**Background**

Operators of welding cells need a six-axis arc-welding robot arm with a hollow wrist, so that the torch cable runs inside the wrist instead of snagging on fixtures. They run the arms in shifts and repair them with their own fitters. We expect to build 800 a year. The maker has a general machine shop with gear cutting, grinding, sheet metal, welding and painting. It buys in castings, forgings, mouldings, extrusions, electronics and drive components.

**Goals**

- Carry 6 kg at a reach of 1,820 mm, from the base axis to the wrist centre. The load's centre may lie 100 mm ahead of the tool face and 60 mm off its axis.
- Carry a further 10 kg of wire feeder on the arm, behind the wrist.
- Reach at least 180°/s on the three main axes and 350°/s on the wrist axes.
- Turn at least 300° at the base, and 300° each way at the tool.
- Repeat a position within ±0.05 mm.
- Let a fitter change any motor on site with hand tools and restore the axis zero without re-teaching.

**Constraints**

- Mass: 200 kg at most, with provision for lifting.
- Floor plate: four M16 anchors on a 270 mm square, and two 10 mm locating pins, one 150 mm ahead and 105 mm right of its centre, the other opposite.
- Tool face: 50 mm clear bore, ten M4 threads on a 60 mm circle, one 4 mm dowel hole.
- Supply: a separate 400 V cabinet with six drives for 5.4 kW of motors in all, and 24 V for brakes and sensors. Its cables end in a size 10B power plug and an M23 data plug.
- Environment: IP54, with weld spatter, fume and grinding dust, at 5 to 45 °C.
- Safety: ISO 10218-1. The arm must hold its pose when power fails, and the three main axes need mechanical end stops.

# The design

**1. What the reach asks of each axis**

The worst pose is the arm stretched out level. With estimated link masses, the shoulder (A2) must hold:

- load: 6 × 9.81 × 1.83 m = 108 N m
- wrist and nose: 13 kg at 1.44 m = 184 N m
- elbow: 15 kg at 0.91 m = 134 N m
- link arm: 39 kg at 0.32 m = 122 N m

That is about 550 N m. The elbow (A3) holds about 155 N m. With the load's centre 190 mm from the bend axis, A5 needs about 12 N m. The tool axis (A6) needs 6 × 9.81 × 0.06 = 3.5 N m.

**2. Dividing the reach**

The shoulder stands 150 mm ahead of the base axis. The links are 810 mm and √(840² + 200²) = 863 mm, which gives 1,823 mm.

The 200 mm offset lifts the roll axis over the elbow. Without it, the elbow drive would block the torch cable. Cup and throat alone need 84 + 46 = 130 mm; the rest leaves room for the feeder's pad.

**3. Main drives: no balancer**

A spring balancer would relieve A2, but it adds pivots and a part that wears. A 2 kW motor of 6.4 N m through 141:1 gives 902 N m before losses, and the axis is rated at 722 N m. That should carry the arm and the wire feeder, about 625 N m together, unaided. At 121:1 the rating would be 620 N m, 5 N m short even before the harness is counted.

- **A1:** the harness needs the middle of the axis, so a motor there loses. The motor stands 64.5 mm to one side and drives a hollow cycloidal reducer through 20 and 66 teeth. The rating is 600 N m, with a 1,600 N m peak.
- **A2 and A3:** the motors lie on their axes, with the input gears keyed to their shafts. A3 has 1 kW through 105:1, rated 265 N m.
- Each reducer brings its own main bearings, so the castings need only one accurate seat per side. A pilot centres each seat and one diamond pin clocks it.

**4. A one-sided hollow wrist**

Motors behind the elbow would need three nested drive tubes round a 50 mm bore, in the torch cable's way. I put the three small motors in the wrist body instead. A fork round the nose would be stiffer, but it adds a second cheek where the torch enters corners. One side arm carries the nose on A5's crossed roller bearing.

- **A4:** 200 W, belt 30:80, large-bore strain wave reducer 30:1, rated 30 N m. Its bearing sees about 65 N m of tilt at rest and is ordered for 250 N m.
- **A5:** 100 W, belt 30:45, flat strain wave reducer 50:1, rated 16 N m.
- **A6:** a motor on the nose would add bulk beside the torch and cables that flex with A5. It stays in the wrist: 100 W, gearhead 7:1, belt 18:40, then a shaft through the hollow A5 reducer to bevel gears of 16 and 48 teeth. The axis is rated 6 N m. At the 12 N m peak the belt pulls 12 / 3 / 0.0318 m = 126 N, of 162 N allowed.

The motors total 2 + 2 + 1 + 0.2 + 0.1 + 0.1 = 5.4 kW.

**5. Iron low down, aluminium far out**

Base, column and link arm are ductile iron. An aluminium link arm of the same section would be lighter but bend more than twice as far. The elbow housing, wrist body and nose are A356-T6. An iron elbow would add about 11 kg, or 100 N m at A2, and, with the feeder on, pass its rating.

At 800 a year, sand castings suit these hollow shapes. They give cable ways, motor seats and bosses in one piece, without the cost of permanent dies.

**6. Cables through six moving joints**

- Thirteen leads rise through a 48 mm tube in A1. Half a metre hangs free below it and takes 170° of twist each way.
- The cables of A3 to A6 run on through the hollow link arm. A 36 mm conduit forms the free loop at each end.
- The wrist's six cables roll in a ring tray under the black sleeve, so A4 can turn ±165°.
- A resolver board behind the connector plate reads all six motors.

**7. Stops, brakes and zeroing**

Every motor has a spring-applied brake. On A1 a steel hook meets a block on the base. At full speed the hook bends at about 35 kN and takes an estimated 620 J, the feeder not counted, in 18 mm; it is then replaced. A2 and A3 have cast lugs with buffers. Each axis is zeroed by a gauge pin in a hole or notch of both its links.

**8. Keeping oil in and dust out**

Lip seals run on the input gears, and O-rings close the pilots of the three oil-filled reducers. An air chamber above A1's oil takes up its swelling when warm. NBR gaskets lie under the four covers. A felt strip closes the gap between tray and turning sleeve.

**Making**

- Base, column, link arm: sand cast, milled, painted.
- Elbow housing, wrist body, nose: sand cast, heat treated, machined. The two wrist covers are cast without heat treatment.
- Gears, bevel shaft, spacer: turned, teeth hobbed or milled, case hardened, running faces ground.
- Flange, bearing cup, ring nut, guide tube, liner: turned.
- Stop hook and block: milled.
- Plates, brackets, sleeve: laser cut, bent or rolled where needed.
- Cable tray: injection moulded. Gaskets: die cut.
- Bought: motors, reducers, belts, pulleys, bearings, seals, connectors, cables and fasteners.

**Assembly**

1. Screw the A1 reducer with its centre gear into the base, lower the column on, and screw it from below.
2. Fit the guide tube, harness bracket, needle bearing and seals, then the A1 motor, A2 reducer, A2 motor and stop hook.
3. Hoist the link arm on and screw it through its open recess.
4. Build the elbow with reducer, motor and tray, and screw it on.
5. Build the nose, setting the bevel mesh with two shims. Build the wrist round it, laying in the A4 belt before its reducer.
6. Screw the wrist on from behind, through the torch opening.
7. Draw in the harness, then close sleeve and covers. Fill with oil, fit the stop block and zero the axes.

For service, the A1 to A3 motors come off by four screws each; A2 and A3 are drained first. The A5 and A6 motors lie under the two wrist covers; for the A4 motor the wrist must come off the elbow, because its 40 mm plate screws face the cable tray 16 mm away. The arm must be propped before an A2 or A3 motor is removed, because the brake leaves with it; so must the nose and tool before the A5 motor is.

**Check against the brief**

- Reach: met, 1,823 mm.
- 6 kg load: met on estimated masses, with A2 at 550 of 722 N m. The harness, about 5 kg in all, takes part of that margin.
- 10 kg feeder: not shown yet. It adds about 77 N m, so A2 stands near 625 of 722 N m when stretched out. Even if the whole harness hung at the wrist, it would add only 5 × 9.81 × 1.44 = 71 N m, which makes 696 N m, but that leaves under 4% on estimated masses. The parts have to be weighed; if they are too heavy, A2 needs a higher ratio, for which its speed leaves room up to 166:1.
- Speed: met. The slowest main axis, A2, does 180°/s, with its motor at 180 × 141 / 6 = 4,230 rpm of its 5,000. The slowest wrist axis does 430°/s. With A5 and A6 both at full speed the A6 motor would need 6,015 rpm of its 6,000, so the controller then holds A6 to 628°/s.
- Turning range: met, 340° at the base and ±350° at the tool.
- Repeatability: to be tested. The bevel mesh has 0.03 mm of backlash, about 3 arcmin at the flange, which shows when A6 reverses. A1's spur gears have 0.15 mm, or 0.15 / 49.5 / 35.75 × 1,823 = 0.15 mm at the wrist centre when A1 reverses. That is over the limit unless points are approached from one side, so a closer mesh has to be worked out.
- Mass: about 175 kg estimated, to be weighed. Column and elbow take lifting eyes.
- Floor plate, tool face, plugs and supply: met.
- IP54, spatter and 5 to 45 °C: to be tested.
- ISO 10218-1: missed for the end stops of A2 and A3. Their buffers are too small for a full-speed overrun, so the cast lugs then take the blow. Before release, both axes need end stops sized and tested to halt the loaded arm at full speed. The energy at each stop, the stroke that takes it and the force that the castings can bear have still to be worked out. The model doesn't yet have these stops: it still shows the small buffers. The brakes and A1's stop are fitted, but neither is proved. A2's brake must hold 696 / 141 = 4.9 N m at the motor, and no brake torque is specified yet. The hook's 620 J leave out the feeder, 10 × 3.6² / 2 = 65 J more, and the motor's drive, so its stroke must be recalculated. The rest of the standard is to be tested.
- Motor change and zeroing: to be tested on the first arm. The A4 motor is the slow one, since the wrist comes off for it. So does the sleeve, which carries A4's zeroing notch: its 4.5 mm screw holes let it go back up to 0.5 mm from where it was, or 0.33° of A4. It needs a locating pin, which isn't in the model yet.

Two more weak spots remain. The conduit at the shoulder bends tightly and needs a life test. Heavy places in the castings, above all the column's A2 motor pad, may hold small voids, so the first ones are to be sectioned.

design.py (build123d, millimetres) builds the pieces and their assembly, and ends with product, the parts list, where each made piece names the folder of its shop programs. Part 1 of 5:

FILE: design.py
"""Six-axis hollow-wrist arc-welding robot, 6 kg at 1,820 mm, stretched out level."""
import math
from collections import namedtuple
from functools import cache

from build123d import *


# ---------------------------------------------------------------- axes
A2_X, A2_Z = 150, 450  # shoulder, from the A1 axis and the floor
LINK = 810  # A2 to A3
OFFSET = 200  # A3 to the roll axis
FOREARM = 840  # A3 to A5, along the roll axis
FLANGE_X = 80  # A5 to the tool face
TORCH_BORE = 50
BASE_TURN = -60  # the base's front, seen from the arm
LEAD = 0.5  # lead-in chamfer of seats and spigots
PLAY = 0.04  # a pilot's clearance, taken off the spigot
LOOSE_PLAY = 0.16  # of the A1 reducer's case in the base, where no gear's mesh depends on it
COARSE = {2.5: 0.45, 3: 0.5, 4: 0.7, 5: 0.8, 6: 1, 8: 1.25, 10: 1.5, 12: 1.75, 16: 2}  # ISO 261 pitches
CLEAR = {3: 3.4, 4: 4.5, 5: 5.5, 6: 6.6, 8: 9, 10: 11, 16: 18}  # ISO 273 medium holes
RING_SEAT = 1.15  # depth of a face seat for an O-ring of 1.5 mm cord
ZERO_PIN, A1_ZERO_PIN = 4, 6  # each axis is zeroed by a gauge pin in a hole or notch of both its links


# ---------------------------------------------------------------- drawing aids
def facing(way, x=0, y=0, z=0):
    """A plane through the point whose normal is the named axis."""
    normal = {"+X": (1, 0, 0), "-X": (-1, 0, 0), "+Y": (0, 1, 0), "-Y": (0, -1, 0), "+Z": (0, 0, 1), "-Z": (0, 0, -1)}[way]
    return Plane((x, y, z), x_dir=(0, 1, 0) if "X" in way else (1, 0, 0), z_dir=normal)


def polar(r, angle):
    return r * math.cos(math.radians(angle)), r * math.sin(math.radians(angle))


def circle_of(diameter, count, start=0):
    return [polar(diameter / 2, start + 360 * k / count) for k in range(count)]


def corners(x, y):
    return [(x, y), (-x, y), (-x, -y), (x, -y)]


def normals(wheels):
    """The outward normal's angle on each straight run of a line drawn taut, anticlockwise, round circles (x, y, r); r < 0 is a hollow."""
    return [math.atan2(b[1] - a[1], b[0] - a[0]) - math.acos((a[2] - b[2]) / math.dist(a[:2], b[:2])) for a, b in zip(wheels, [*wheels[1:], wheels[0]])]


def outline(wheels):
    """That line, as arcs and their tangents."""
    def on(wheel, angle):
        return wheel[0] + wheel[2] * math.cos(angle), wheel[1] + wheel[2] * math.sin(angle)

    runs, edges = normals(wheels), []
    for k, wheel in enumerate(wheels):
        enter, leave = runs[k - 1], runs[k]
        sweep = (leave - enter) % math.tau if wheel[2] > 0 else -((enter - leave) % math.tau)
        edges.append(Edge.make_three_point_arc(on(wheel, enter), on(wheel, enter + sweep / 2), on(wheel, leave)))
        edges.append(Edge.make_line(on(wheel, leave), on(wheels[(k + 1) % len(wheels)], leave)))
    return Wire(edges)


def inset(wheels, by):
    return [(x, y, r - by) for x, y, r in wheels]


def rounded_box(x0, x1, y0, y1, r):
    return [(x1 - r, y1 - r, r), (x0 + r, y1 - r, r), (x0 + r, y0 + r, r), (x1 - r, y0 + r, r)]


def station(axis, at):
    """The plane of a section across that axis; its coordinates are (y, z), (x, z) or (x, y)."""
    return {"X": Plane.YZ.offset(at), "Y": Plane.XZ.offset(-at), "Z": Plane.XY.offset(at)}[axis]


def tapered(axis, rows):
    """A solid that runs straight from section to section; rows are (place, circles)."""
    return Solid.make_loft([station(axis, at) * outline(wheels) for at, wheels in rows], ruled=True)


def prism(axis, wheels, start, end):
    way = {"X": Vector(1, 0, 0), "Y": Vector(0, 1, 0), "Z": Vector(0, 0, 1)}[axis]
    return Solid.extrude(station(axis, start) * Face(outline(wheels)), way * (end - start))


def drafted(wheels, y0, y1, draft=1.5):
    """A boss along y that narrows from y0 to y1."""
    return tapered("Y", [(y0, wheels), (y1, inset(wheels, abs(y1 - y0) * math.tan(math.radians(draft))))])


def evenly(rows, count):
    """Rows of numbers at even steps, on curves that pass through the given rows and never overshoot them."""
    steps = [math.hypot(b[0] - a[0], max(abs(v - u) for u, v in zip(a[1:], b[1:]))) for a, b in zip(rows, rows[1:])]
    rates = [[(v - u) / h for u, v in zip(a, b)] for a, b, h in zip(rows, rows[1:], steps)]
    slopes = [rates[0], *([2 * p * q / (p + q) if p * q > 0 else 0 for p, q in zip(a, b)] for a, b in zip(rates, rates[1:])), rates[-1]]
    out = []
    for i in range(count):
        s, k = i * sum(steps) / (count - 1), 0
        while k < len(steps) - 1 and s > steps[k]:
            s, k = s - steps[k], k + 1
        t, h = s / steps[k], steps[k]
        out.append([(1 + 2 * t) * (1 - t) ** 2 * a + t * (1 - t) ** 2 * h * p + t * t * (3 - 2 * t) * b + t * t * (t - 1) * h * q
                    for a, b, p, q in zip(rows[k], rows[k + 1], slopes[k], slopes[k + 1])])
    return out


def flowing(axis, rows, section, count=12):
    """A smooth solid through rows (place, sizes...); section turns a row's sizes into circles."""
    return Solid.make_loft([station(axis, at) * outline(section(*sizes)) for at, *sizes in evenly(rows, count)])


def rounded_polygon(points):
    """A face from corners (x, y) or (x, y, radius)."""
    edges, ends = [], []
    for k, (x, y, *radius) in enumerate(points):
        here = Vector(x, y)
        back, ahead = [(Vector(*points[i % len(points)][:2]) - here).normalized() for i in (k - 1, k + 1)]
        half = math.radians(back.get_angle(ahead)) / 2
        cut = radius[0] / math.tan(half) if radius else 0
        middle = here + (back + ahead).normalized() * radius[0] * (1 / math.sin(half) - 1) if radius else None
        ends.append((here + back * cut, middle, here + ahead * cut))
    for (enter, middle, leave), following in zip(ends, [*ends[1:], ends[0]]):
        if middle is not None:
            edges.append(Edge.make_three_point_arc(enter, middle, leave))
        edges.append(Edge.make_line(leave, following[0]))
    return Face(Wire(edges))


def turned(profile, plane=Plane.XY):
    """A solid of revolution about the plane's normal, from corners (radius, height[, corner radius])."""
    half = Plane(plane.origin, x_dir=plane.x_dir, z_dir=-plane.y_dir) * rounded_polygon(profile)
    return Solid.revolve(half, 360, Axis(plane.origin, plane.z_dir))


def ring(bore, outside, z0, z1, plane=Plane.XY):
    return turned([(bore / 2, z0), (outside / 2, z0), (outside / 2, z1), (bore / 2, z1)], plane)


def seat(steps, plane, above=6):
    """What a cutter takes out below a plane: steps of (diameter, depth[, lead-in]), each narrower than the last."""
    profile, top = [(0, above)], above
    for d, depth, *lead in steps:
        c = lead[0] if lead else 0
        profile += [(d / 2 + c, top), (d / 2, top - c)] if c else [(d / 2, top)]
        profile.append((d / 2, top := -depth))
    return turned([*profile, (0, top)], plane)


def blend(shape, radius):
    """Adds a boss to the part being built, with a fillet round its root."""
    add(shape)
    fillet(edges(Select.NEW), radius)


Holes = namedtuple("Holes", "plane points d depth thread", defaults=[0])  # drilled down from the plane; thread: (size, pitch, depth)


def tapped(plane, points, size, depth, through=False, pitch=None):
    pitch = pitch or COARSE[size]
    core = round(round((size - pitch) * 20 + 0.01) / 20, 2)
    return Holes(plane, points, core, depth if through else depth + 3 * pitch, (size, pitch, depth))


# The pilot centres each face of a reducer and one diamond pin clocks it: its two lands bear along the bolt circle and give way across it
Dowel = namedtuple("Dowel", "circle angle d")
DOWEL_LENGTH, DOWEL_LAND = {4: 10, 6: 16}, {4: 0.8, 6: 1}
DOWEL_PRESS, DOWEL_PLAY = 0.01, 0.03  # the round half, m6, is pressed in; the play comes off the relieved half


def dowel_hole(plane, dowel, side=1):
    """Half the pin stands in it; side is -1 on the face that looks the other way."""
    return Holes(plane, [polar(dowel.circle / 2, side * dowel.angle)], dowel.d, DOWEL_LENGTH[dowel.d] / 2 + 1)


def drill(*tables):
    """Cuts tables of holes from the part being built."""
    tools = []
    for holes in tables:
        steps = [(holes.d, holes.depth)]
        if holes.thread:
            size, _, depth = holes.thread
            steps = [(size, depth)] + steps * (holes.depth > depth)
        tools += [seat(steps, Plane(place), above=2) for place in places(holes)]
    add(tools, mode=Mode.SUBTRACT)


def notch(holes):
    """The same hole in a rim, opened outward by an end mill."""
    (x, y), r = holes.points[0], holes.d / 2
    return Solid.extrude(holes.plane.offset(2) * Face(outline([(x, y, r), (1.2 * x, 1.2 * y, r)])), -holes.plane.z_dir * (holes.depth + 2))


def places(holes, lift=0):
    return [holes.plane.location * Pos(x, y, lift) for x, y in holes.points]


def threads(*tables):
    """The tapped holes of a bought piece, as the product lists them."""
    return [{"male": False, "d": h.thread[0], "pitch": h.thread[1], "from": list(p.position), "to": list((p * Pos(0, 0, -h.thread[2])).position)}
            for h in tables for p in places(h)]


# ---------------------------------------------------------------- bought motors and reducers
# Servo motors, to the usual frames
Motor = namedtuple("Motor", "name frame length pilot circle screw flange shaft reach key grams")
MAIN_MOTOR = Motor("AC servo motor 400 V 2 kW, 6.4 N m, 5000 rpm, frame 100, with 24 V brake, resolver and thermal protector (PTC)", 100, 194, 95, 115, 8, 12, 19, 45, 6, 7600)
ELBOW_MOTOR = Motor("AC servo motor 400 V 1 kW, 3.2 N m, 5000 rpm, frame 90, with 24 V brake, resolver and thermal protector (PTC)", 90, 170, 80, 100, 6, 10, 16, 35, 5, 4600)
ROLL_MOTOR = Motor("AC servo motor 400 V 200 W, 0.64 N m, 6000 rpm, frame 60, with 24 V brake, resolver and thermal protector (PTC)", 60, 100, 50, 70, 5, 7, 14, 30, 0, 1300)
BEND_MOTOR = Motor("AC servo motor 400 V 100 W, 0.32 N m, 6000 rpm, frame 40, with 24 V brake, resolver and thermal protector (PTC)", 40, 100, 30, 46, 4, 5, 8, 25, 0, 700)
TWIST_MOTOR = BEND_MOTOR._replace(name="AC servo motor 400 V 100 W with planetary gearbox 7 to 1, 3 arcmin, frame 40, 24 V brake, resolver and thermal protector (PTC)", reach=20, grams=700)
MOTOR_PILOT = 3  # height of a motor's pilot
KEY_LENGTH = 25
SHAFT_FLAT = 0.5
GEARHEAD_RATIO, GEARHEAD_LENGTH, GEARHEAD_PILOT, GEARHEAD_CIRCLE, GEARHEAD_SHAFT, GEARHEAD_REACH = 7, 45, 26, 34, 10, 26

# Reducers: the case's seat lies on z = 0 and the output looks up
Cycloid = namedtuple("Cycloid", "name ratio outside pilot length circle screw count output face out_circle out_screw out_count sun")
A2_GEAR = Cycloid("cycloidal reducer 141 to 1, 1000 N m, with main bearings (RV-100N class)", 141, 192, 160, 45, 176, 6, 24, 156, 70, 128, 8, 18, 33)
A3_GEAR = Cycloid("cycloidal reducer 105 to 1, 412 N m, with main bearings (RV-42N class)", 105, 156, 128, 44, 143, 5, 24, 124, 64, 102, 6, 16, 26)
CYCLOID_PILOT, A3_INPUT_HEAD = 8, 48
BONDED_SEALS = {5: (5.7, 9, 1), 6: (6.7, 11, 1)}  # bore, outside, thickness; under the screws that hold the input gears
A1_NAME, A1_RATIO = "hollow cycloidal reducer 36.75 to 1, 980 N m, with main bearings (RV-100C class)", 36.75
A1_FLANGE, A1_FLANGE_T, A1_PILOT, A1_CIRCLE, A1_CARRIER, A1_HEIGHT, A1_UNDER = 250, 30, 210, 232, 190, 62, -12
A1_INPUT_BORE, A1_INPUT_SPIGOT, A1_INPUT_CIRCLE, A1_INPUT_FACE = 60, 64, 74, 64
A1_SCREWS, A1_OUT_CIRCLE = 14, 164
A1_STEP = 360 / A1_SCREWS
A4_NAME, A4_RATIO = "strain wave reducer, large-bore unit 32, 30 to 1, 30 N m, bore 55, with crossed roller bearing for a tilting moment of 250 N m", 30
A4_FLANGE, A4_FLANGE_T, A4_PILOT, A4_CIRCLE, A4_OUTPUT, A4_HEIGHT, A4_OUT_CIRCLE, A4_BORE = 139, 10, 84, 127, 100, 54, 78, 55
A4_INPUT_FACE, A4_INPUT_SPIGOT, A4_INPUT_CIRCLE = -7, 58, 65
A5_NAME, A5_RATIO = "strain wave reducer, flat hollow unit 20, 50 to 1, 17 N m, with crossed roller bearing", 50
A5_CASE, A5_CIRCLE, A5_OUTPUT, A5_HEIGHT, A5_OUT_CIRCLE = 90, 82, 68, 20, 58
A5_INPUT_FACE, A5_INPUT_SPIGOT, A5_INPUT_CIRCLE = -7, 19, 29
A5_OUT_BORE = 25
A5_CASE_TURN = -10  # the case is clocked so that both spans of the A5 belt pass between its screws' heads
A1_CASE_DOWEL, A1_OUT_DOWEL = Dowel(A1_CIRCLE, 2.5 * A1_STEP, 6), Dowel(A1_OUT_CIRCLE, -28, 6)
CASE_DOWELS = {g: Dowel(g.circle, 180 / g.count, d) for g, d in ((A2_GEAR, 6), (A3_GEAR, 4))}
OUT_DOWELS = {g: Dowel(g.out_circle, 180 / g.out_count, dowel.d) for g, dowel in CASE_DOWELS.items()}
A4_CASE_DOWEL, A4_OUT_DOWEL, A5_CASE_DOWEL, A5_OUT_DOWEL = Dowel(A4_CIRCLE, 180, 4), Dowel(A4_OUT_CIRCLE, 0, 4), Dowel(A5_CIRCLE, A5_CASE_TURN, 4), Dowel(A5_OUT_CIRCLE, 0, 4)

# ---------------------------------------------------------------- base; its front is +x
DRUM_R, DRUM_TOP, DRUM_WALL, RIM_R = 160, 250, 9, 163
FOOT, FOOT_T, FOOT_CORNER, FOOT_RELIEF, FOOT_PAD = 326, 23, 28, 4, 90  # the foot stands on four corner pads
ANCHOR_SQUARE, ANCHOR_SEAT, SCALLOP_D, SCALLOP_AT = 270, 18, 125, 168  # each corner is milled down to a seat
A1_SEAT, WEB_T = 200, 24
PANEL_X, PANEL_Z, PANEL_W, PANEL_H, PANEL_T, GASKET = -168, 112, 170, 160, 4, 1
PANEL_WINDOW, PANEL_BOSS_TOP = (134, 124), 234  # the stop hook passes over the boss's cast top
PANEL_BOSS = rounded_box(-PANEL_W / 2 - 3, PANEL_W / 2 + 3, 8, PANEL_BOSS_TOP, 10)
STOP_Y, STOP_W, STOP_T, STOP_Z = 29, 20, 25, (198, 254)  # the tooth of the A1 stop
STOP_FOOT, STOP_CORNER, STOP_SUNK, STOP_PAD_X = (84, 36), 7, 4, -137  # its foot is let into a pocket, whose walls take the blow
STOCK, DRAFT = 3, 0.02  # machining allowance on castings; their least slope along the pull

ANCHOR_HOLES = Holes(facing("-Z"), corners(ANCHOR_SQUARE / 2, ANCHOR_SQUARE / 2), CLEAR[16], FOOT_T + 4)
ANCHOR_SCALLOPS = Holes(facing("+Z", z=FOOT_T + 3), corners(SCALLOP_AT, SCALLOP_AT), SCALLOP_D, FOOT_T + 3 - ANCHOR_SEAT)
BASE_PINS = Holes(facing("-Z"), [(ANCHOR_SQUARE / 2 + 15, 105), (-ANCHOR_SQUARE / 2 - 15, -105)], 10, 12)  # locating pins of the floor plate
A1_CASE_TAPS = tapped(facing("+Z", z=A1_SEAT), circle_of(A1_CIRCLE, A1_SCREWS), 10, WEB_T + 1, through=True)
PANEL_POINTS = [*corners(PANEL_W / 2 - 8, PANEL_H / 2 - 8), (0, PANEL_H / 2 - 8), (0, 8 - PANEL_H / 2), (PANEL_W / 2 - 8, 0), (8 - PANEL_W / 2, 0)]
PANEL_FACE = Plane((PANEL_X, 0, PANEL_Z), x_dir=(0, -1, 0), z_dir=(-1, 0, 0))
PANEL_TAPS = tapped(PANEL_FACE, PANEL_POINTS, 5, 10)
STOP_FACE = Plane((PANEL_X + STOP_SUNK, STOP_Y, STOP_Z[0]), x_dir=(0, -1, 0), z_dir=(-1, 0, 0))
STOP_POCKET = rounded_box(-STOP_FOOT[0] / 2 - 0.05, STOP_FOOT[0] / 2 + 0.05, -0.05, PANEL_BOSS_TOP - STOP_Z[0] + 10, STOP_CORNER)
STOP_POINTS = [(30 * k, 16) for k in (-1, 0, 1)]
STOP_TAPS = tapped(STOP_FACE, STOP_POINTS, 10, 18)
BASE_EARTH_TAP = tapped(facing("+X", DRUM_R, 0, 34), [(0, 0)], 5, DRUM_WALL + 2, through=True)
HARNESS_X, HARNESS_Z, HARNESS_SCREWS = 112, 92, (16, 36)  # the harness is clamped here, between its service loop and the length that twists
HARNESS_TAPS = tapped(facing("-Z", HARNESS_X, 0, A1_SEAT - WEB_T), [(0, -y) for y in HARNESS_SCREWS], 6, 12)
WEB_EARTH_ANGLE = 5.5 * A1_STEP  # between two of the reducer's screws
WEB_EARTH_TAP = tapped(facing("-Z", *polar(A1_CIRCLE / 2, WEB_EARTH_ANGLE), A1_SEAT - WEB_T), [(0, 0)], 5, 10)
FLOOR_D, FLOOR_T, FLOOR_Z, FLOOR_WINDOW = 304, 2, 7.5, 280  # a cover shuts the drum's underside
FLOOR_TAPS = tapped(facing("-Z", z=FLOOR_Z), circle_of(293, 8, 22.5), 4, 7)
BASE_SEAT = [(A1_FLANGE + 6, 0), (A1_PILOT, WEB_T + 2, 1)]
BASE_DOWEL = dowel_hole(A1_CASE_TAPS.plane, A1_CASE_DOWEL)
BASE_NOTCH = Holes(facing("+Z", z=DRUM_TOP), [polar(RIM_R, -140)], A1_ZERO_PIN, 14)  # it meets the column's at A1 = -120
DRAIN_ANGLE, DRAIN_Z, DRAIN_D = 9.5 * A1_STEP, 188, 6  # A1 is drained and filled from below, through a port in the reducer's case
DRAIN_FACE = Plane((*polar(DRUM_R, DRAIN_ANGLE), DRAIN_Z), z_dir=(*polar(1, DRAIN_ANGLE), 0))
DRAIN_TAP = tapped(DRAIN_FACE, [(0, 0)], 10, 11, pitch=1)
DRAIN_WAY = Holes(DRAIN_FACE, [(0, 0)], DRAIN_D, DRUM_R - A1_CIRCLE / 2)
DRAIN_PORT = Holes(A1_CASE_TAPS.plane, [polar(A1_CIRCLE / 2, DRAIN_ANGLE)], DRAIN_D, A1_SEAT - DRAIN_Z + 4)
DRAIN_RING_SEAT = DRAIN_PORT._replace(d=10, depth=RING_SEAT)


def foot_outline():
    half = FOOT / 2
    sides = [(half, half * (1 - DRAFT), FOOT_CORNER), (0, half), (-half, half * (1 - DRAFT), FOOT_CORNER)]
    return rounded_polygon(sides + [(-x, -y, *r) for x, y, *r in sides])


@cache
def base_outside():
    with BuildPart() as body:
        half, fall = FOOT / 2, DRAFT * FOOT / 2
        extrude(Plane.XY.offset(-10) * foot_outline(), amount=40, dir=(0, 0, 1))
        roof = [(half + 1, 1 - STOCK), (half + 1, FOOT_T - fall), (0, FOOT_T), (-half - 1, FOOT_T - fall), (-half - 1, 1 - STOCK), (0, 1 - STOCK - fall)]
        extrude(Plane.XZ * rounded_polygon(roof), amount=FOOT, both=True, mode=Mode.INTERSECT)
        add(turned([(0, 10), (DRUM_R + 2, 10), (DRUM_R + 2, FOOT_T + 0.5), (DRUM_R, FOOT_T + 5), (DRUM_R, DRUM_TOP - 16), (RIM_R, DRUM_TOP - 12),
                    (RIM_R, DRUM_TOP - 3), (RIM_R - 4, DRUM_TOP + 2), (0, DRUM_TOP + 6)]))
        add(tapered("X", [(-120, inset(PANEL_BOSS, -1.5)), (PANEL_X - 2, PANEL_BOSS)]))
    return body.part


@cache
def base_room():
    inside = DRUM_R - DRUM_WALL
    with BuildPart() as room:
        add(turned([(0, -39), (inside - 12, -35), (inside - 12, 12, 6), (inside, 30, 10), (inside, A1_SEAT - 14, 5), (A1_CIRCLE / 2 + 16, A1_SEAT - 14, 4), (A1_CIRCLE / 2 + 10, A1_SEAT - WEB_T, 3),
                    (A1_PILOT / 2 - STOCK, A1_SEAT - WEB_T), (A1_PILOT / 2 - STOCK, A1_SEAT + STOCK), (A1_FLANGE / 2, A1_SEAT + STOCK), (A1_FLANGE / 2 + 2, A1_SEAT - 2, 3),
                    (inside, A1_SEAT - 2, 5), (inside, DRUM_TOP + 35), (0, DRUM_TOP + 39)]))
        window = rounded_box(-PANEL_WINDOW[0] / 2, PANEL_WINDOW[0] / 2, PANEL_Z - PANEL_WINDOW[1] / 2, PANEL_Z + PANEL_WINDOW[1] / 2, 10)
        add(tapered("X", [(PANEL_X + 45, inset(window, -1.5)), (PANEL_X - 15, inset(window, 0.5))]))
        add(prism("X", rounded_box(STOP_Y - STOP_FOOT[0] / 2, STOP_Y + STOP_FOOT[0] / 2, A1_SEAT - 6, A1_SEAT + 26, 4), -DRUM_R, STOP_PAD_X), mode=Mode.SUBTRACT)  # behind the stop
        add(ring(0, 22, A1_CIRCLE / 2 - DRUM_R, 0, DRAIN_FACE), mode=Mode.SUBTRACT)  # a rib round the drain
    return room.part


def make_base():
    with BuildPart() as base:
        add(base_outside())
        add(base_room(), mode=Mode.SUBTRACT)
        split(bisect_by=Plane.XY)
        split(bisect_by=Plane.XY.offset(DRUM_TOP), keep=Keep.BOTTOM)
        split(bisect_by=PANEL_FACE, keep=Keep.BOTTOM)
        for size in ((2 * FOOT_PAD, 2 * FOOT), (2 * FOOT, 2 * FOOT_PAD)):
            Box(*size, 2 * FOOT_RELIEF, mode=Mode.SUBTRACT)
        add(seat(BASE_SEAT, facing("+Z", z=A1_SEAT)), mode=Mode.SUBTRACT)
        add(ring(0, FLOOR_D + 2, -1, FLOOR_Z), mode=Mode.SUBTRACT)
        extrude(STOP_FACE * Face(outline(STOP_POCKET)), amount=STOP_SUNK + 1, dir=STOP_FACE.z_dir, mode=Mode.SUBTRACT)
        drill(ANCHOR_HOLES, BASE_PINS, FLOOR_TAPS, A1_CASE_TAPS, BASE_DOWEL, BASE_NOTCH, PANEL_TAPS, STOP_TAPS, BASE_EARTH_TAP, HARNESS_TAPS, WEB_EARTH_TAP, DRAIN_TAP, DRAIN_PORT)
        drill(ANCHOR_SCALLOPS, DRAIN_WAY, DRAIN_RING_SEAT)
    return base.part


# ---------------------------------------------------------------- column
DISC_R, DISC_Z, DISC_TOP, DISC_LUG, DISC_PAD = 163, 260, 288, 128, 168
HUB_Z, HUB_R, HUB_TOP = A1_SEAT + A1_HEIGHT - 5, 103, 296
MODULE, PINION_TEETH, CENTRE_TEETH, GEAR_WIDTH = 1.5, 20, 66, 16
A1_MOTOR_ANGLE, A1_MOTOR_Z = 152, 366
A1_MOTOR = polar(MODULE * (PINION_TEETH + CENTRE_TEETH) / 2, A1_MOTOR_ANGLE)
SHOULDER_R, A2_SEAT_Y, A2_MOTOR_Y = 120, -35, 57
TUBE_D, SEAL_D, SLEEVE_D, PINION_BORE = 56, 52, 35, 40  # guide tube; DIN 3760 seal 35 x 52 x 7 on the sleeve of A2's input gear
A1_SEAL_D, AIR_D, AIR_WALL = 72, 68, 7  # seal 35 x 72 x 7 on the A1 pinion; under it is the air that takes up the warm oil's swelling
NEEDLE_D, NEEDLE_W, NEEDLE_END = 42, 20, 66.5  # needle bearing HK3520 carries the A1 pinion close to its teeth; its end, from the motor's face
NEEDLE_SEAT, NEEDLE_SEAT_BAND = 41.98, 0.008  # 42 N6, which rounds, sizes and holds a drawn cup to ISO 3245
OUTLET, OUTLET_Y, OUTLET_D = (-25, 328), -78, 40  # where the conduit leaves; the link arm passes outside the body of its clamp
OUTLET_CUT = 10  # that face is milled into the foot of the neck
LEADS, LEADS_D = (0, 326), 36  # where the leads of A1 and A2 leave
BRACKET_HOLES = [(52, -2), (68, -2)]  # from the conduit's axis
HOOK_X, HOOK_Z, HOOK_PITCH, HOOK_BOSS_D = 129, 306, 24, 24  # the hook's boss is a tenon in a fitted pocket
PLUG_R, PLUG_Y, PLUG_ANGLES = 88, 50, (65, -35)
A2_STOPS, A2_STOP_R, A2_STOP_Y = {-87: 106.5, -155: 110}, 121, -91  # each stop's angle and inner corners' radius; its outer corners' radius; its end
A2_ZERO_R = 108  # the link's tab is pinned to the lower stop at A2 = -90
# height, then the rear and the front circle of the neck: x, radius
COLUMN_NECK = [(284, -36, 104, 62, 92), (298, -42, 82, 80, 66), (314, -45, 69, 96, 52), (334, -46, 59, 124, 41), (353, -46, 53, 164, 33), (361, -46, 40, 168, 28), (364, -46, 21, 168, 20)]
COLUMN_ROOM = [(HUB_TOP, -40, 70, 72, 54), (314, -44, 59, 90, 42), (344, -45, 45, 120, 27)]
WEB_ROOM, WEB_ROOM_Y = [(19, 338, 8), (76, 338, 8), (33, 392, 6)], 16  # the web under the shoulder is cored out from the neck
MOTOR_PAD = 53  # half the width of the main motors' pads

A1_OUT_POINTS = circle_of(A1_OUT_CIRCLE, 8, A1_MOTOR_ANGLE + 22.5)
A1_OUT_TAPS = tapped(facing("-Z", z=A1_SEAT + A1_HEIGHT), [(x, -y) for x, y in A1_OUT_POINTS], 10, 19)
A1_MOTOR_FACE = facing("+Z", *A1_MOTOR, A1_MOTOR_Z)
A1_MOTOR_TAPS = tapped(A1_MOTOR_FACE, circle_of(MAIN_MOTOR.circle, 4, 45), 8, 15)
A2_FACE = facing("-Y", A2_X, A2_SEAT_Y, A2_Z)
A2_CASE_TAPS = tapped(A2_FACE, circle_of(A2_GEAR.circle, A2_GEAR.count), A2_GEAR.screw, 12)
A2_MOTOR_FACE = facing("+Y", A2_X, A2_MOTOR_Y, A2_Z)
A2_MOTOR_TAPS = tapped(A2_MOTOR_FACE, circle_of(MAIN_MOTOR.circle, 4, 45), 8, 15)
OUTLET_FACE = facing("-Y", OUTLET[0], OUTLET_Y, OUTLET[1])
OUTLET_TAPS = tapped(OUTLET_FACE, BRACKET_HOLES, 6, 10)
A2_PLUG_TAPS = tapped(facing("+Y", A2_X, PLUG_Y, A2_Z), [polar(PLUG_R, -a) for a in PLUG_ANGLES], 10, 26, through=True, pitch=1)
A1_PLUG_TAP = tapped(facing("-X", -100, A1_MOTOR[1], 330), [(0, 0)], 10, 14, through=True, pitch=1)  # the vent, and the level to which A1 is filled
A1_PLUG_SEAT = Holes(A1_PLUG_TAP.plane.offset(8), [(0, 0)], 16, 8)  # a spot face in the neck's slope, on which the drill starts square
FORK_TAPS = [tapped(facing(way, 0, y, 274), [(-42, 0), (42, 0)], 10, 14) for way, y in (("-Y", -DISC_PAD), ("+Y", DISC_PAD))]  # for transport brackets
HOOK_FACE = facing("+X", HOOK_X, 0, HOOK_Z)
HOOK_TAPS = tapped(HOOK_FACE, circle_of(HOOK_PITCH, 2), 10, 19)
EYE_FACE = Plane((A2_X + 74, 0, A2_Z + 116), x_dir=(-1, 0, 0), z_dir=(0, 0, 1))
EYE_TAP, EYE_SEAT = tapped(EYE_FACE, [(0, 0)], 12, 21), 32  # for a DIN 580 M12 lifting eye, 340 kg
COLUMN_DOWELS = [dowel_hole(A1_OUT_TAPS.plane, A1_OUT_DOWEL, -1), dowel_hole(A2_FACE, CASE_DOWELS[A2_GEAR])]
A1_RING_SEATS = A1_OUT_TAPS._replace(d=15, depth=RING_SEAT, thread=0)  # an O-ring shuts each screw's hole in the joint face
COLUMN_NOTCH = Holes(facing("-Z", z=DISC_Z), [polar(DISC_R, 20)], A1_ZERO_PIN, 14)
COLUMN_ZERO = Holes(facing("-Y", A2_X, A2_STOP_Y, A2_Z), [(0, -A2_ZERO_R)], ZERO_PIN, 6)
HUB_SEAT = [(2 * HUB_R + 6, 0), (A1_CARRIER, 5, 1), (108, 30), (TUBE_D, 42, 1)]
MOTOR_SEAT = [(154, 0), (MAIN_MOTOR.pilot, 4, LEAD), (SEAL_D, 15, LEAD)]
AIR_DEPTH = NEEDLE_END - NEEDLE_W - 1
A1_MOTOR_SEAT = [MOTOR_SEAT[1], (A1_SEAL_D, 15, LEAD), (AIR_D, AIR_DEPTH), (NEEDLE_SEAT, NEEDLE_END, LEAD)]
A2_SEAT = [(200, 0), (A2_GEAR.pilot, 24, 1)]
PINION_WAY = Holes(A1_MOTOR_FACE, [(0, 0)], 36, A1_MOTOR_Z - HUB_Z - 4)
A2_DATUM_BORE = Holes(A2_FACE.offset(-65), [(0, 0)], PINION_BORE, 32)  # bored with the reducer's seat; the motor's seat is cut concentric to it
A2_PLUG_SEATS = Holes(A2_PLUG_TAPS.plane.offset(4), A2_PLUG_TAPS.points, 26, 4)
HOOK_SEAT, HOOK_SEAT_DEPTH = [(x, y, HOOK_BOSS_D / 2 + 0.05) for x, y in HOOK_TAPS.points], 26


def two_circles(x0, r0, x1, r1):
    return [(x0, 0, r0), (x1, 0, r1)]


def shoulder_axis():
    return facing("+Y", A2_X, 0, A2_Z)


def column_shoulder():
    """The drum behind the A2 reducer, with the web that props it and the motor's pad."""
    web = [(122, 452, 88), (42, 342, 42), (125, 340, 30)]
    with BuildPart() as prop:
        add(tapered("Y", [(-27, inset(web, 1)), (0, web), (27, inset(web, 1))]))
        fillet([e for e in edges() if abs(e.center().Y) > 26], 12)
    with BuildPart() as shoulder:
        add(turned([(0, A2_SEAT_Y + 2), (SHOULDER_R - 1.5, A2_SEAT_Y + 2, 4), (SHOULDER_R, 0), (SHOULDER_R - 1.5, 36, 9), (55, 52), (0, 52)], shoulder_axis()))
        add(prop.part)
        add(turned([(0, STOCK), (97, STOCK), (99, -2), (99, -4), (0, -4)], A2_FACE))
        blend(drafted(rounded_box(A2_X - MOTOR_PAD, A2_X + MOTOR_PAD, A2_Z - MOTOR_PAD, A2_Z + MOTOR_PAD, 10), 30, A2_MOTOR_Y + STOCK), 2)
    return shoulder.part


@cache
def column_outside():
    mx, my = A1_MOTOR
    top = A1_MOTOR_Z + STOCK + 1
    with BuildPart() as body:
        add(turned([(0, HUB_Z - STOCK), (HUB_R, HUB_Z - STOCK), (HUB_R + 3, DISC_Z), (DISC_R, DISC_Z), (DISC_R, DISC_TOP - 0.5, 6), (0, DISC_TOP + 17)]))
        for side in (-1, 1):
            add(drafted(rounded_box(-62, 62, DISC_Z + 0.5, DISC_TOP - 0.5, 4), side * 145, side * DISC_PAD))
            add(drafted(rounded_box(98, DISC_LUG + 1, DISC_Z + 0.5, DISC_TOP - 1.5, 4), side * 96, side * DISC_LUG))
        blend(flowing("Z", COLUMN_NECK, two_circles, 18), 8)
        add(column_shoulder())
        pedestal = [(mx + 46, top - 7, 7), (mx - 46, top - 7, 7), (mx - 46, top - 21, 7), (mx - 18, 305, 14), (mx + 18, 305, 14), (mx + 46, top - 21, 7)]
        lip = [(x, z + 34 * (k in (3, 4)), r - 2) for k, (x, z, r) in enumerate(pedestal)]
        add(tapered("Y", [(my - MOTOR_PAD, inset(pedestal, 0.6)), (0, pedestal), (my + 26, inset(pedestal, 1.3)), (my + MOTOR_PAD, lip)]))
        add(drafted([(*OUTLET, 30.5), (OUTLET[0] + 68, OUTLET[1] - 6, 16.5)], -10, OUTLET_Y - STOCK))
        for angle, inner in A2_STOPS.items():
            wheels = [(A2_X + x, A2_Z + z, 7) for x, z in (polar(r, angle + side) for r, side in ((A2_STOP_R, -5), (A2_STOP_R, 5), (inner, 5), (inner, -5)))]
            add(drafted(wheels, 0.5, A2_STOP_Y))
        for place in places(A2_PLUG_TAPS):
            blend(turned([(0, -20), (13, -20), (11, 2), (0, 2)], Plane(place)), 3)
        blend(turned([(0, -46), (EYE_SEAT / 2 + 1, -46), (EYE_SEAT / 2, 1.5), (0, 2)], EYE_FACE), 5)
    return body.part


@cache
def column_rooms():
    """The hollows: under the disc, in the neck, and behind the A2 reducer."""
    with BuildPart() as skirt:
        add(turned([(HUB_R + 4, DISC_Z - 5), (DISC_R - 17, DISC_Z - 5), (DISC_R - 19, DISC_TOP - 19, 4), (HUB_R + 6, DISC_TOP - 15, 4)]))  # the deck above it feeds the rim's pads
    with BuildPart() as neck:
        add(flowing("Z", COLUMN_ROOM, two_circles, 6))
        add(tapered("Y", [(-WEB_ROOM_Y, inset(WEB_ROOM, 3)), (3 - WEB_ROOM_Y, inset(WEB_ROOM, 0.4)), (0, WEB_ROOM), (WEB_ROOM_Y - 3, inset(WEB_ROOM, 0.4)), (WEB_ROOM_Y, inset(WEB_ROOM, 3))]))
        add(ring(0, 2 * SHOULDER_R - 4, -60, 60, shoulder_axis()), mode=Mode.SUBTRACT)
        add(ring(0, 60, -90, 10, A1_MOTOR_FACE), mode=Mode.SUBTRACT)
        add(ring(0, AIR_D + 2 * AIR_WALL, -AIR_DEPTH - AIR_WALL, 10, A1_MOTOR_FACE), mode=Mode.SUBTRACT)
        add(ring(0, 26, -A1_PLUG_TAP.depth, 0, A1_PLUG_TAP.plane), mode=Mode.SUBTRACT)
        add(ring(0, 60, -32, 25, HOOK_FACE), mode=Mode.SUBTRACT)
        add(turned([(0, HUB_Z - 10), (51, HUB_Z - 10), (51, HUB_Z + 27), (25, HUB_Z + 27), (25, HUB_TOP + 8), (0, HUB_TOP + 8)]))
        add(turned([(0, -60), (OUTLET_D / 2 + 1, -60), (OUTLET_D / 2, 0), (OUTLET_D / 2 - 1, 30), (0, 30)], OUTLET_FACE))
        add(turned([(0, 20), (LEADS_D / 2 + 1.5, 20), (LEADS_D / 2 - 1, 115), (0, 115)], facing("+Y", LEADS[0] + 4, 0, LEADS[1])))
    with BuildPart() as shoulder:
        mouth = A2_GEAR.pilot / 2 - STOCK
        add(turned([(0, -75), (mouth - 1.5, -75), (mouth, -14), (SHOULDER_R - 11, -14, 6), (SHOULDER_R - 11, 27, 6), (72, 35), (0, 33)], shoulder_axis()))
    return skirt.part, neck.part, shoulder.part


def make_column():
    with BuildPart() as column:
        add(column_outside())
        for room in column_rooms():
            add(room, mode=Mode.SUBTRACT)
        add(seat(HUB_SEAT, facing("-Z", z=HUB_Z)), mode=Mode.SUBTRACT)
        with BuildSketch(A1_MOTOR_FACE):
            Rectangle(111, 120)
        extrude(amount=2 * STOCK, mode=Mode.SUBTRACT)
        add(seat(A1_MOTOR_SEAT, A1_MOTOR_FACE, above=0), mode=Mode.SUBTRACT)
        add(seat(MOTOR_SEAT, A2_MOTOR_FACE), mode=Mode.SUBTRACT)
        add(seat(A2_SEAT, A2_FACE), mode=Mode.SUBTRACT)
        with BuildSketch(OUTLET_FACE):
            with Locations((27, 3.5)):
                RectangleRounded(130, 70, 10)
        extrude(amount=OUTLET_CUT, mode=Mode.SUBTRACT)
        extrude(HOOK_FACE * Face(outline(HOOK_SEAT)), amount=HOOK_SEAT_DEPTH, dir=HOOK_FACE.z_dir, mode=Mode.SUBTRACT)
        add(ring(0, EYE_SEAT + 4, 0, 4, EYE_FACE), mode=Mode.SUBTRACT)
        drill(A1_PLUG_SEAT, A2_PLUG_SEATS, PINION_WAY, A2_DATUM_BORE, A1_RING_SEATS, *COLUMN_DOWELS, COLUMN_NOTCH, COLUMN_ZERO)
        drill(A1_OUT_TAPS, A1_MOTOR_TAPS, A2_CASE_TAPS, A2_MOTOR_TAPS, OUTLET_TAPS, A2_PLUG_TAPS, A1_PLUG_TAP, *FORK_TAPS, HOOK_TAPS, EYE_TAP)
    return column.part


# ---------------------------------------------------------------- link arm; origin on A2
FOOT_R, WAIST, WAIST_X, WAIST_R, HEAD_R, LINK_PARTING = 88, 54, 470, 2600, 72, -118
LINK_SIDE = [(0, 0, FOOT_R), (WAIST_X, -WAIST - WAIST_R, -WAIST_R), (LINK, 0, HEAD_R), (WAIST_X, WAIST + WAIST_R, -WAIST_R)]
# x, the inner face, the ridge of the outer face, and how far that falls away 100 to each side
LINK_BOW = [(-100, -106, -125, 6), (-58, -106, -142, 9), (12, -106, -169, 13), (111, -107, -196, 18), (234, -110, -212, 21), (357, -113, -216, 21),
            (482, -114, -214, 21), (607, -112, -207, 20), (716, -106, -194, 17), (795, -102, -176, 14), (850, -101, -155, 10), (895, -101, -129, 8)]
RIDGE = 6  # weight of the conic across the outer face: two flat flanks and a rounded ridge
# x, inner and outer face, half height
LINK_ROOM = [(104, -116, -179, 64), (234, -119, -197, 53), (357, -121, -202, 45), (482, -122, -200, 42), (607, -120, -193, 45), (686, -117, -184, 50)]
A2_OUT_Y = A2_SEAT_Y - A2_GEAR.face
A3_SEAT_Y = -36
A3_OUT_Y = A3_SEAT_Y - A3_GEAR.face
A2_FLOOR, A3_FLOOR, LINK_PILOT = 17, 14, 3  # metal under the screw heads; depth of the pilots
FOOT_MOUTH, HEAD_MOUTH, MOUTH_Y, MOUTH_D = 92, LINK - 112, -154, 46
FOOT_RECESS = [(0, 0, 78), (FOOT_MOUTH - 20, -26, 20), (FOOT_MOUTH - 20, 26, 20)]
HEAD_RECESS = [(LINK, 0, 63), (HEAD_MOUTH + 16, 24, 16), (HEAD_MOUTH + 16, -24, 16)]
LINK_LUGS, LUG_HALF = [(124, -72), (LINK - 102, -67)], 10  # stop lugs: x, tip
LINK_BOSSES = [(108, -193.5), (LINK - 170, -202)]  # pairs of threads for a dress pack: x, skin

A2_OUT_FACE, A3_OUT_FACE = facing("+Y", 0, A2_OUT_Y, 0), facing("+Y", LINK, A3_OUT_Y, 0)
A2_OUT_HOLES = Holes(A2_OUT_FACE, circle_of(A2_GEAR.out_circle, A2_GEAR.out_count), CLEAR[8], A2_FLOOR + 3)
A3_OUT_HOLES = Holes(A3_OUT_FACE, circle_of(A3_GEAR.out_circle, A3_GEAR.out_count), CLEAR[6], A3_FLOOR + 3)
A2_OUT_SPOTS = Holes(facing("-Y", 0, A2_OUT_Y - A2_FLOOR - 3, 0), A2_OUT_HOLES.points, 15, 3)
A3_OUT_SPOTS = Holes(facing("-Y", LINK, A3_OUT_Y - A3_FLOOR - 3, 0), A3_OUT_HOLES.points, 12, 3)
LINK_SEATS = [(A2_OUT_FACE.offset(LINK_PILOT), [(176, 0), (A2_GEAR.output, LINK_PILOT, LEAD)]), (A3_OUT_FACE.offset(LINK_PILOT), [(144, 0), (A3_GEAR.output, LINK_PILOT, LEAD)])]
GATE_FLAT = LINK + HEAD_R - 1.5  # where the gate is milled off
LINK_RELIEFS = (104, 82)  # cast hollows inside the bolt circles
FOOT_DISH, HEAD_DISH, HEAD_BUTTON = (96, 4), (76, 3), 24  # the recesses' floors are dished inside the bolt circles: diameter, depth
DRESS_TAPS = [tapped(facing("-Y", x, skin - 3, 0), [(0, -14), (0, 14)], 6, 6) for x, skin in LINK_BOSSES]
BUFFER_TAPS = [tapped(facing("+Z", x, tip - 11, LUG_HALF), [(0, 0)], 6, 2 * LUG_HALF + 1, through=True) for x, tip in LINK_LUGS]
MOUTH_TAPS = tapped(facing("-Y", HEAD_MOUTH - 6, -191, 0), [(0, -44), (0, 44)], 4, 8)  # for a cable guard
LINK_DOWELS = [dowel_hole(A2_OUT_FACE, OUT_DOWELS[A2_GEAR], -1), dowel_hole(A3_OUT_FACE, OUT_DOWELS[A3_GEAR], -1)]
LINK_EARTH, EARTH_WAY = (8, -30), (-146, -35, 12)  # the earth screw in the foot: x, z; the wires' hole: y, z, diameter
LINK_EARTH_TAP = tapped(facing("-Y", LINK_EARTH[0], A2_OUT_Y - A2_FLOOR - 2 + FOOT_DISH[1], LINK_EARTH[1]), [(0, 0)], 5, A2_FLOOR - FOOT_DISH[1], through=True)
A3_ZERO_R = 104  # the gauge holder on the elbow is pinned to the lug at A3 = 112.5
LINK_ZEROS = [Holes(facing("-Y", -A2_ZERO_R, LINK_PARTING - 2, 0), [(0, 0)], ZERO_PIN, 15), Holes(facing("+Y", LINK - A3_ZERO_R, LINK_LUGS[1][1], 0), [(0, 0)], ZERO_PIN, 5)]


def bow_section(inner, crest, fall):
    a, b, c, d = (crest + fall, 100), (crest + fall, -100), (inner, -100), (inner, 100)
    ridge = Edge.make_bezier(a, (crest - fall / RIDGE, 0), b, weights=[1, RIDGE, 1])
    return Wire([ridge, Edge.make_line(b, c), Edge.make_line(c, d), Edge.make_line(d, a)])


@cache
def link_outside():
    with BuildPart() as body:
        add(tapered("Y", [(-98, inset(LINK_SIDE, 1)), (LINK_PARTING, LINK_SIDE), (-220, inset(LINK_SIDE, 9))]))
        add(Solid.make_loft([station("X", x) * bow_section(*sizes) for x, *sizes in evenly(LINK_BOW, 24)]), mode=Mode.INTERSECT)
        fillet([e for e in body.edges() if e.bounding_box().max.Y < LINK_PARTING - 1], 5)
        fillet([e for e in body.edges() if e.bounding_box().min.Y > LINK_PARTING + 1], 3)
        for (face, steps), relief in zip(LINK_SEATS, LINK_RELIEFS):
            add(turned([(0, -17), (steps[0][0] / 2 - 3, -17), (steps[0][0] / 2 - 4, 2), (0, 2)], face))
            add(turned([(0, -9), (relief / 2 - 2, -9, 4), (relief / 2, 3), (0, 3)], face), mode=Mode.SUBTRACT)
        for x, tip in LINK_LUGS:
            blend(drafted(rounded_box(x - 13, x + 13, -LUG_HALF - 0.9, LUG_HALF + 0.9, 4), -112, tip), 4)
        tab = [(-A2_ZERO_R, 0, 9), (-62, -24, 10), (-62, 38, 10)]
        add(tapered("Y", [(-107, inset(tab, 0.4)), (LINK_PARTING, tab), (LINK_PARTING - 2, inset(tab, 0.4))]))
        for taps in DRESS_TAPS:
            add([turned([(0, -9), (11, -9), (7.5, 0), (0, 0)], Plane(place)) for place in places(taps)])
    return body.part

@cache
def link_room():
    with BuildPart() as room:
        add(flowing("X", LINK_ROOM, lambda inner, outer, half: rounded_box(outer, inner, -half, half, 14)))
        add(drafted(FOOT_RECESS, A2_OUT_Y - A2_FLOOR - 2, -235, 1.2))
        add(drafted(HEAD_RECESS, A3_OUT_Y - A3_FLOOR - 2, -235, 1.2))
        (foot, deep), (head, shallow) = FOOT_DISH, HEAD_DISH
        add(turned([(0, -1), (foot / 2 + 1, -1), (foot / 2 - deep, deep, 3), (0, deep)], A2_OUT_FACE.offset(-A2_FLOOR - 2)))
        add(turned([(HEAD_BUTTON / 2 - 1, -1), (head / 2 + 1, -1), (head / 2 - shallow, shallow, 3), (HEAD_BUTTON / 2 + shallow, shallow, 3)], A3_OUT_FACE.offset(-A3_FLOOR - 2)))
        for x in (FOOT_MOUTH, HEAD_MOUTH):
            add(ring(0, MOUTH_D, -20, 20, facing("+X", x, MOUTH_Y, 0)))
        add(ring(0, EARTH_WAY[2], -12, 20, facing("+X", FOOT_MOUTH, *EARTH_WAY[:2])))
    return room.part


def make_link_arm():
    with BuildPart() as link:
        add(link_outside())
        add(link_room(), mode=Mode.SUBTRACT)
        split(bisect_by=facing("+X", GATE_FLAT), keep=Keep.BOTTOM)
        add([seat(steps, face) for face, steps in LINK_SEATS], mode=Mode.SUBTRACT)
        drill(A2_OUT_HOLES, A3_OUT_HOLES, *DRESS_TAPS, MOUTH_TAPS, *BUFFER_TAPS, *LINK_ZEROS, *LINK_DOWELS, LINK_EARTH_TAP)
        drill(A2_OUT_SPOTS, A3_OUT_SPOTS)
    return link.part


# ---------------------------------------------------------------- elbow housing; origin on A3
CUP_R, CUP_Y, CUP_BORE, A3_MOTOR_Y = 84, 46, 75, -4
COLLAR_X, COLLAR_R, ROOT_X, ROOT_R = 336, 89, -388, 87  # the collar behind the sleeve; the wrist's root under it, from A5
SPIGOT_X, SPIGOT_R, SPIGOT_WALL, THROAT_R = FOREARM + ROOT_X - A4_HEIGHT, 54, 14, 46
LINER_D, LINER_RIM, LINER_RIM_T = 54, 64, 3  # the A4 guide tube
# The conduit's holder stands far out and leans up, so that the conduit passes beside the link arm when A3 is folded right in
ELBOW_CLAMP, ELBOW_CLAMP_LEAN, ELBOW_CLAMP_TURN = (205, -54, 53), 25, 170
A3_STOP, A3_STOP_Y = [(88, 32.3, 7.5), (108, 32.3, 7.5), (84, 75, 7.5), (74, 59, 7.5)], -88  # it meets the link's buffers at A3 = 180.5 and -122
TRAY_X, TRAY_R, TRAY_WAY, TRAY_WALL, TRAY_FLOOR, TRAY_H = 342, 72.25, 20.5, 2.2, 3, 94  # a ring channel under the sleeve guides the wrist's cables
ELBOW_WINDOW = (242, 296, 18)  # in the underside: from, to, half width
CABLE_NOTCH = (286, 356, 173, 207)  # in the collar, on the motor side
# x, underside, top, half width and corner radius below, half width and corner radius above
ELBOW_NECK = [(10, -78, 78, 33, 7, 33, 7), (45, -72, 87, 34, 7, 34, 8), (88, -44, 96, 34, 7, 35, 10), (144, 9, 120, 35, 7, 37, 13), (183, 46, 159, 36, 8, 43, 22),
              (210, 70, 203, 37, 9, 59, 46), (240, 91, 239, 38, 11, 76, 66), (270, 105, 260, 41, 16, 83, 75), (300, 111, 275, 46, 28, 86, 80), (329, 113, 285, 52, 45, 87, 84)]
ELBOW_ROOM = [(94, -28, 89, 27, 5, 28, 6), (144, 19, 111, 28, 5, 30, 8), (183, 56, 148, 29, 5, 35, 16), (210, 79, 190, 30, 5, 50, 38), (240, 99, 230, 31, 6, 68, 58),
              (270, 112, 252, 35, 10, 76, 68), (300, 118, 268, 41, 22, 79, 73), (320, 120, 275, 45, 34, 80, 76)]

A3_FACE = facing("-Y", 0, A3_SEAT_Y, 0)
A3_CASE_TAPS = tapped(A3_FACE, circle_of(A3_GEAR.circle, A3_GEAR.count), A3_GEAR.screw, 13)
A3_MOTOR_FACE = facing("+Y", 0, A3_MOTOR_Y, 0)
A3_MOTOR_TAPS = tapped(A3_MOTOR_FACE, circle_of(ELBOW_MOTOR.circle, 4, 45), 6, 12)
A3_PLUG_TAPS = tapped(A3_MOTOR_FACE, circle_of(108, 2, 90), 10, A3_MOTOR_Y - A3_SEAT_Y - 9, through=True, pitch=1)  # to fill and drain
SPIGOT_FACE = facing("+X", SPIGOT_X, 0, OFFSET)
A4_OUT_HOLES = Holes(SPIGOT_FACE, circle_of(A4_OUT_CIRCLE, 12, 15), CLEAR[5], SPIGOT_WALL + 3)
ELBOW_CLAMP_FACE = Plane(Pos(*ELBOW_CLAMP) * Rot(90 - ELBOW_CLAMP_LEAN, 0, 0) * Rot(0, 0, ELBOW_CLAMP_TURN))
ELBOW_CLAMP_TAPS = tapped(ELBOW_CLAMP_FACE, BRACKET_HOLES, 6, 11)
ELBOW_PAD_TAPS = tapped(facing("+Z", -22, 0, 93), [(-28, 0), (28, 0)], 6, 6)  # for the wire feeder's bracket
ELBOW_EARTH_TAP = tapped(facing("+Y", 100, CUP_Y, 32), [(0, 0)], 5, 10)
ELBOW_CLIP_FACES = [facing("+Y", 208, 52, 98), facing("+Y", 272, 85, 164)]
ELBOW_CLIP_TAPS = [tapped(face, [(0, 0)], 5, 8) for face in ELBOW_CLIP_FACES]
ELBOW_MARK_R = CUP_R - 0.6
ELBOW_MARK_TAP = tapped(facing("+X", 0, -27, 0).rotated((0, 67.5, 0)).offset(ELBOW_MARK_R), [(0, 0)], 5, 6.5)
ELBOW_SIDE_TAP = tapped(facing("-Y", 204, -52, 104), [(0, 0)], 6, 8)  # for a dress pack
ELBOW_EYE_FACE = facing("+Z", 312, 0, OFFSET + COLLAR_R + 1)
ELBOW_EYE_TAP = tapped(ELBOW_EYE_FACE, [(0, 0)], 10, 22, through=True)  # for a DIN 580 M10 lifting eye, 230 kg
ELBOW_DOWELS = [dowel_hole(A3_FACE, CASE_DOWELS[A3_GEAR]), dowel_hole(SPIGOT_FACE, A4_OUT_DOWEL, -1)]
A4_ZERO_X = 338.5
ELBOW_ZERO = Holes(facing("+Z", A4_ZERO_X, 0, OFFSET + COLLAR_R - 4), [(0, 0)], ZERO_PIN, 6)  # under the sleeve's notch at A4 = 0
TRAY_FACE = facing("+X", TRAY_X, 0, OFFSET)
TRAY_SEAT, TRAY_TAPS = (2 * SPIGOT_R + 8, 2 * COLLAR_R), tapped(TRAY_FACE, circle_of(2 * TRAY_R, 3, 60), 4, 10.5)
A3_SEAT = [(160, 0), (A3_GEAR.pilot, 10, 1)]
A3_MOTOR_SEAT = [(126, 0), (ELBOW_MOTOR.pilot, 4, LEAD), (47, 12, LEAD)]  # DIN 3760 seal 30 x 47 x 7
A3_DATUM_BORE = Holes(A3_FACE, [(0, 0)], 36, A3_MOTOR_Y - A3_SEAT_Y + STOCK)  # bored with the reducer's seat; the motor's seat is cut concentric to it
SPIGOT_SEAT = [(2 * SPIGOT_R + 6, 0), (A4_OUTPUT, 2, LEAD), (LINER_RIM, 2 + LINER_RIM_T + 0.1), (A4_BORE + 1, SPIGOT_WALL + 6)]


def neck_section(low, high, under, under_r, over, over_r):
    rise, drop = 0.3 + 0.04 * (over - over_r), 0.3 + 0.04 * (under - under_r)
    below, above = (under - under_r, low + under_r + drop, under_r), (over - over_r, high - over_r - rise, over_r)
    return [below, above, (0, high - over_r, over_r), (-above[0], *above[1:]), (-below[0], *below[1:]), (0, low + under_r, under_r)]


def roll_axis():
    return facing("+X", 0, 0, OFFSET)


@cache
def elbow_outside():
    with BuildPart() as body:
        add(flowing("X", ELBOW_NECK, neck_section, 20))
        cup = [(0, 0, CUP_R), (112, 42, 36)]
        blend(tapered("Y", [(A3_SEAT_Y - 1, inset(cup, 1)), (0, cup), (CUP_Y - 2, inset(cup, 1.1)), (CUP_Y, inset(cup, 2.6))]), 3)
        add(ring(0, 156, -5, STOCK, A3_FACE))
        add(turned([(0, COLLAR_X - 13), (COLLAR_R - 4, COLLAR_X - 13), (COLLAR_R, COLLAR_X - 10), (COLLAR_R, COLLAR_X - 1), (COLLAR_R - 4, COLLAR_X), (COLLAR_R - 4, TRAY_X + 1.5),
                    (SPIGOT_R, TRAY_X + 2.5, 3), (SPIGOT_R, SPIGOT_X + 2 + STOCK - 1), (0, SPIGOT_X + 2 + STOCK + 3)], roll_axis()))
        pad = rounded_box(-60, 16, 50, 93, 5)
        blend(tapered("Y", [(-27, inset(pad, 0.7)), (0, pad), (27, inset(pad, 0.7))]), 4)
        hump = rounded_box(291, COLLAR_X - 3, 244, OFFSET + COLLAR_R + 3, 14)
        add(tapered("Y", [(-16, inset(hump, 3)), (-13, inset(hump, 0.4)), (0, hump), (13, inset(hump, 0.4)), (16, inset(hump, 3))]))
        ends = [place.position for place in places(ELBOW_CLAMP_TAPS, -5)]
        add(drafted([(p.X, p.Z, 12) for p in ends], -20, ELBOW_CLAMP[1] - 5).split(ELBOW_CLAMP_FACE, Keep.BOTTOM))
        add(drafted(A3_STOP, -20, A3_STOP_Y))
        blend(turned([(0, -22), (11, -22), (8, 0), (0, 0)], ELBOW_SIDE_TAP.plane), 4)
        for face in ELBOW_CLIP_FACES:
            blend(turned([(0, -20), (10, -20), (8, 0), (0, 0)], face), 4)
    return body.part


@cache
def elbow_rooms():
    """The neck's core, and the motor's cup."""
    with BuildPart() as neck:
        add(flowing("X", ELBOW_ROOM, neck_section, 14))
        add(turned([(0, 140), (THROAT_R, 146), (THROAT_R, SPIGOT_X - SPIGOT_WALL - 2), (25, SPIGOT_X - SPIGOT_WALL - 2), (25, SPIGOT_X + 35), (0, SPIGOT_X + 39)], roll_axis()))
        window = rounded_box(*ELBOW_WINDOW[:2], 65, 135, 4)
        add(tapered("Y", [(-ELBOW_WINDOW[2], inset(window, 0.6)), (0, window), (ELBOW_WINDOW[2], inset(window, 0.6))]))
        add(drafted(rounded_box(*CABLE_NOTCH, 9), 61, 110))
    with BuildPart() as cup:
        add(turned([(0, A3_MOTOR_Y + 2), (60, A3_MOTOR_Y + 2), (63, A3_MOTOR_Y - 4), (CUP_BORE - 2, A3_MOTOR_Y - 4, 4), (CUP_BORE, CUP_Y + 5), (0, CUP_Y + 5)], facing("+Y")))
    return neck.part, cup.part


def make_elbow_housing():
    with BuildPart() as elbow:
        add(elbow_outside())
        for room in elbow_rooms():
            add(room, mode=Mode.SUBTRACT)
        add([seat(A3_SEAT, A3_FACE), seat(A3_MOTOR_SEAT, A3_MOTOR_FACE)], mode=Mode.SUBTRACT)
        add(seat(SPIGOT_SEAT, SPIGOT_FACE.offset(2), above=8), mode=Mode.SUBTRACT)
        add(ring(0, 2 * THROAT_R - 3, -SPIGOT_WALL - 4, -SPIGOT_WALL, SPIGOT_FACE), mode=Mode.SUBTRACT)
        add([ring(*TRAY_SEAT, 0, 6, TRAY_FACE), ring(0, 60, 0, 4, ELBOW_EYE_FACE)], mode=Mode.SUBTRACT)
        drill(A3_CASE_TAPS, A3_DATUM_BORE, A3_MOTOR_TAPS, A3_PLUG_TAPS, A4_OUT_HOLES, *ELBOW_DOWELS, TRAY_TAPS, ELBOW_ZERO)
        drill(ELBOW_CLAMP_TAPS, ELBOW_PAD_TAPS, ELBOW_EARTH_TAP, *ELBOW_CLIP_TAPS, ELBOW_MARK_TAP, ELBOW_SIDE_TAP, ELBOW_EYE_TAP)
    return elbow.part


# ---------------------------------------------------------------- belts and pulleys to ISO 13050
Belt = namedtuple("Belt", "name pitch back land tooth groove")  # half a tooth: along the belt, depth; the pulley's groove: depth, root and tip radius
HTD3 = Belt("HTD 3M", 3, 0.8, 0.38, ((0.35, 1.15), (0.7, 0.85), (0.85, 0.4), (0.95, 0)), (1.28, 0.9, 0.3))
HTD5 = Belt("HTD 5M", 5, 1.17, 0.57, ((0.6, 1.95), (1.15, 1.45), (1.4, 0.7), (1.6, 0)), (2.16, 1.52, 0.5))
Drive = namedtuple("Drive", "belt small big teeth")  # teeth of the motor's pulley, of the driven pulley and of the belt
A4_DRIVE, A5_DRIVE, A6_DRIVE = Drive(HTD3, 30, 80, 101), Drive(HTD3, 30, 45, 211), Drive(HTD5, 18, 40, 160)  # A6's belt pulls 126 N at most, of 162
A5_BELT_Y, A6_BELT_Y, A5_BELT_ANGLE, A6_BELT_ANGLE = -79, -92.5, 167.5, 169.7
BELT_W, PULLEY_W = 9, 10
MOTOR_PULLEY_HUB, MOTOR_PULLEY_MIDDLE, MOTOR_PULLEY_L = 7.5, 13.85, 20.2


def pitch_radius(belt, teeth):
    return teeth * belt.pitch / math.tau


def belt_centres(drive):
    """The distance between the axes at which the belt is taut."""
    r1, r2, length = pitch_radius(drive.belt, drive.big), pitch_radius(drive.belt, drive.small), drive.teeth * drive.belt.pitch
    c = length / 2
    for _ in range(30):
        a = math.asin((r1 - r2) / c)
        c = (length - r1 * (math.pi + 2 * a) - r2 * (math.pi - 2 * a)) / (2 * math.cos(a))
    return c


A4_MOTOR_Y = belt_centres(A4_DRIVE)
A5_MOTOR = polar(belt_centres(A5_DRIVE), A5_BELT_ANGLE)
A6_MOTOR = polar(belt_centres(A6_DRIVE), A6_BELT_ANGLE)

# ---------------------------------------------------------------- wrist body and covers; origin on A5
ARM_IN, ARM_OUT, CHEEK_Y, WRIST_REAR, SLEEVE_END = -50, -82, 86, -366, -368
A5_SEAT_Y, A5_WALL = -67, 4
A4_PAD_X, A4_PLATE_T, A5_PAD_Y, A5_PLATE_T, A6_PAD_Y, A6_PLATE_T = -356, 8, -58, 4, -70, 3
TUNNEL_R, TUNNEL_WALL, TUNNEL_EDGE, RIM, CHAMBER_FLOOR = 26, 4.5, 7, 6, -56.5
WRIST_SIDE = [(0, 0, 52), (-310, -198, 300), (-336, 71, 30), (-344, -21, 22), (-252, -13, 30), (-186, -45, -40)]
COVER_SIDE = [*WRIST_SIDE[:3], (-344, -13, 22), (-254, -5, 30), WRIST_SIDE[5]]
COVER_CROWN = [(-4, 0, 18), (-310, -230, 300), (-328, 59, 12), (-330, 10, 11), (-262, 13, 14), (-192, -42, -66)]
COVER_ROWS = [(ARM_OUT + STOCK - GASKET, 0), (-90, 0.02), (-96, 0.09), (-100.5, 0.26), (-103.2, 0.55), (-104.6, 1)]  # y, share of the way to the crown
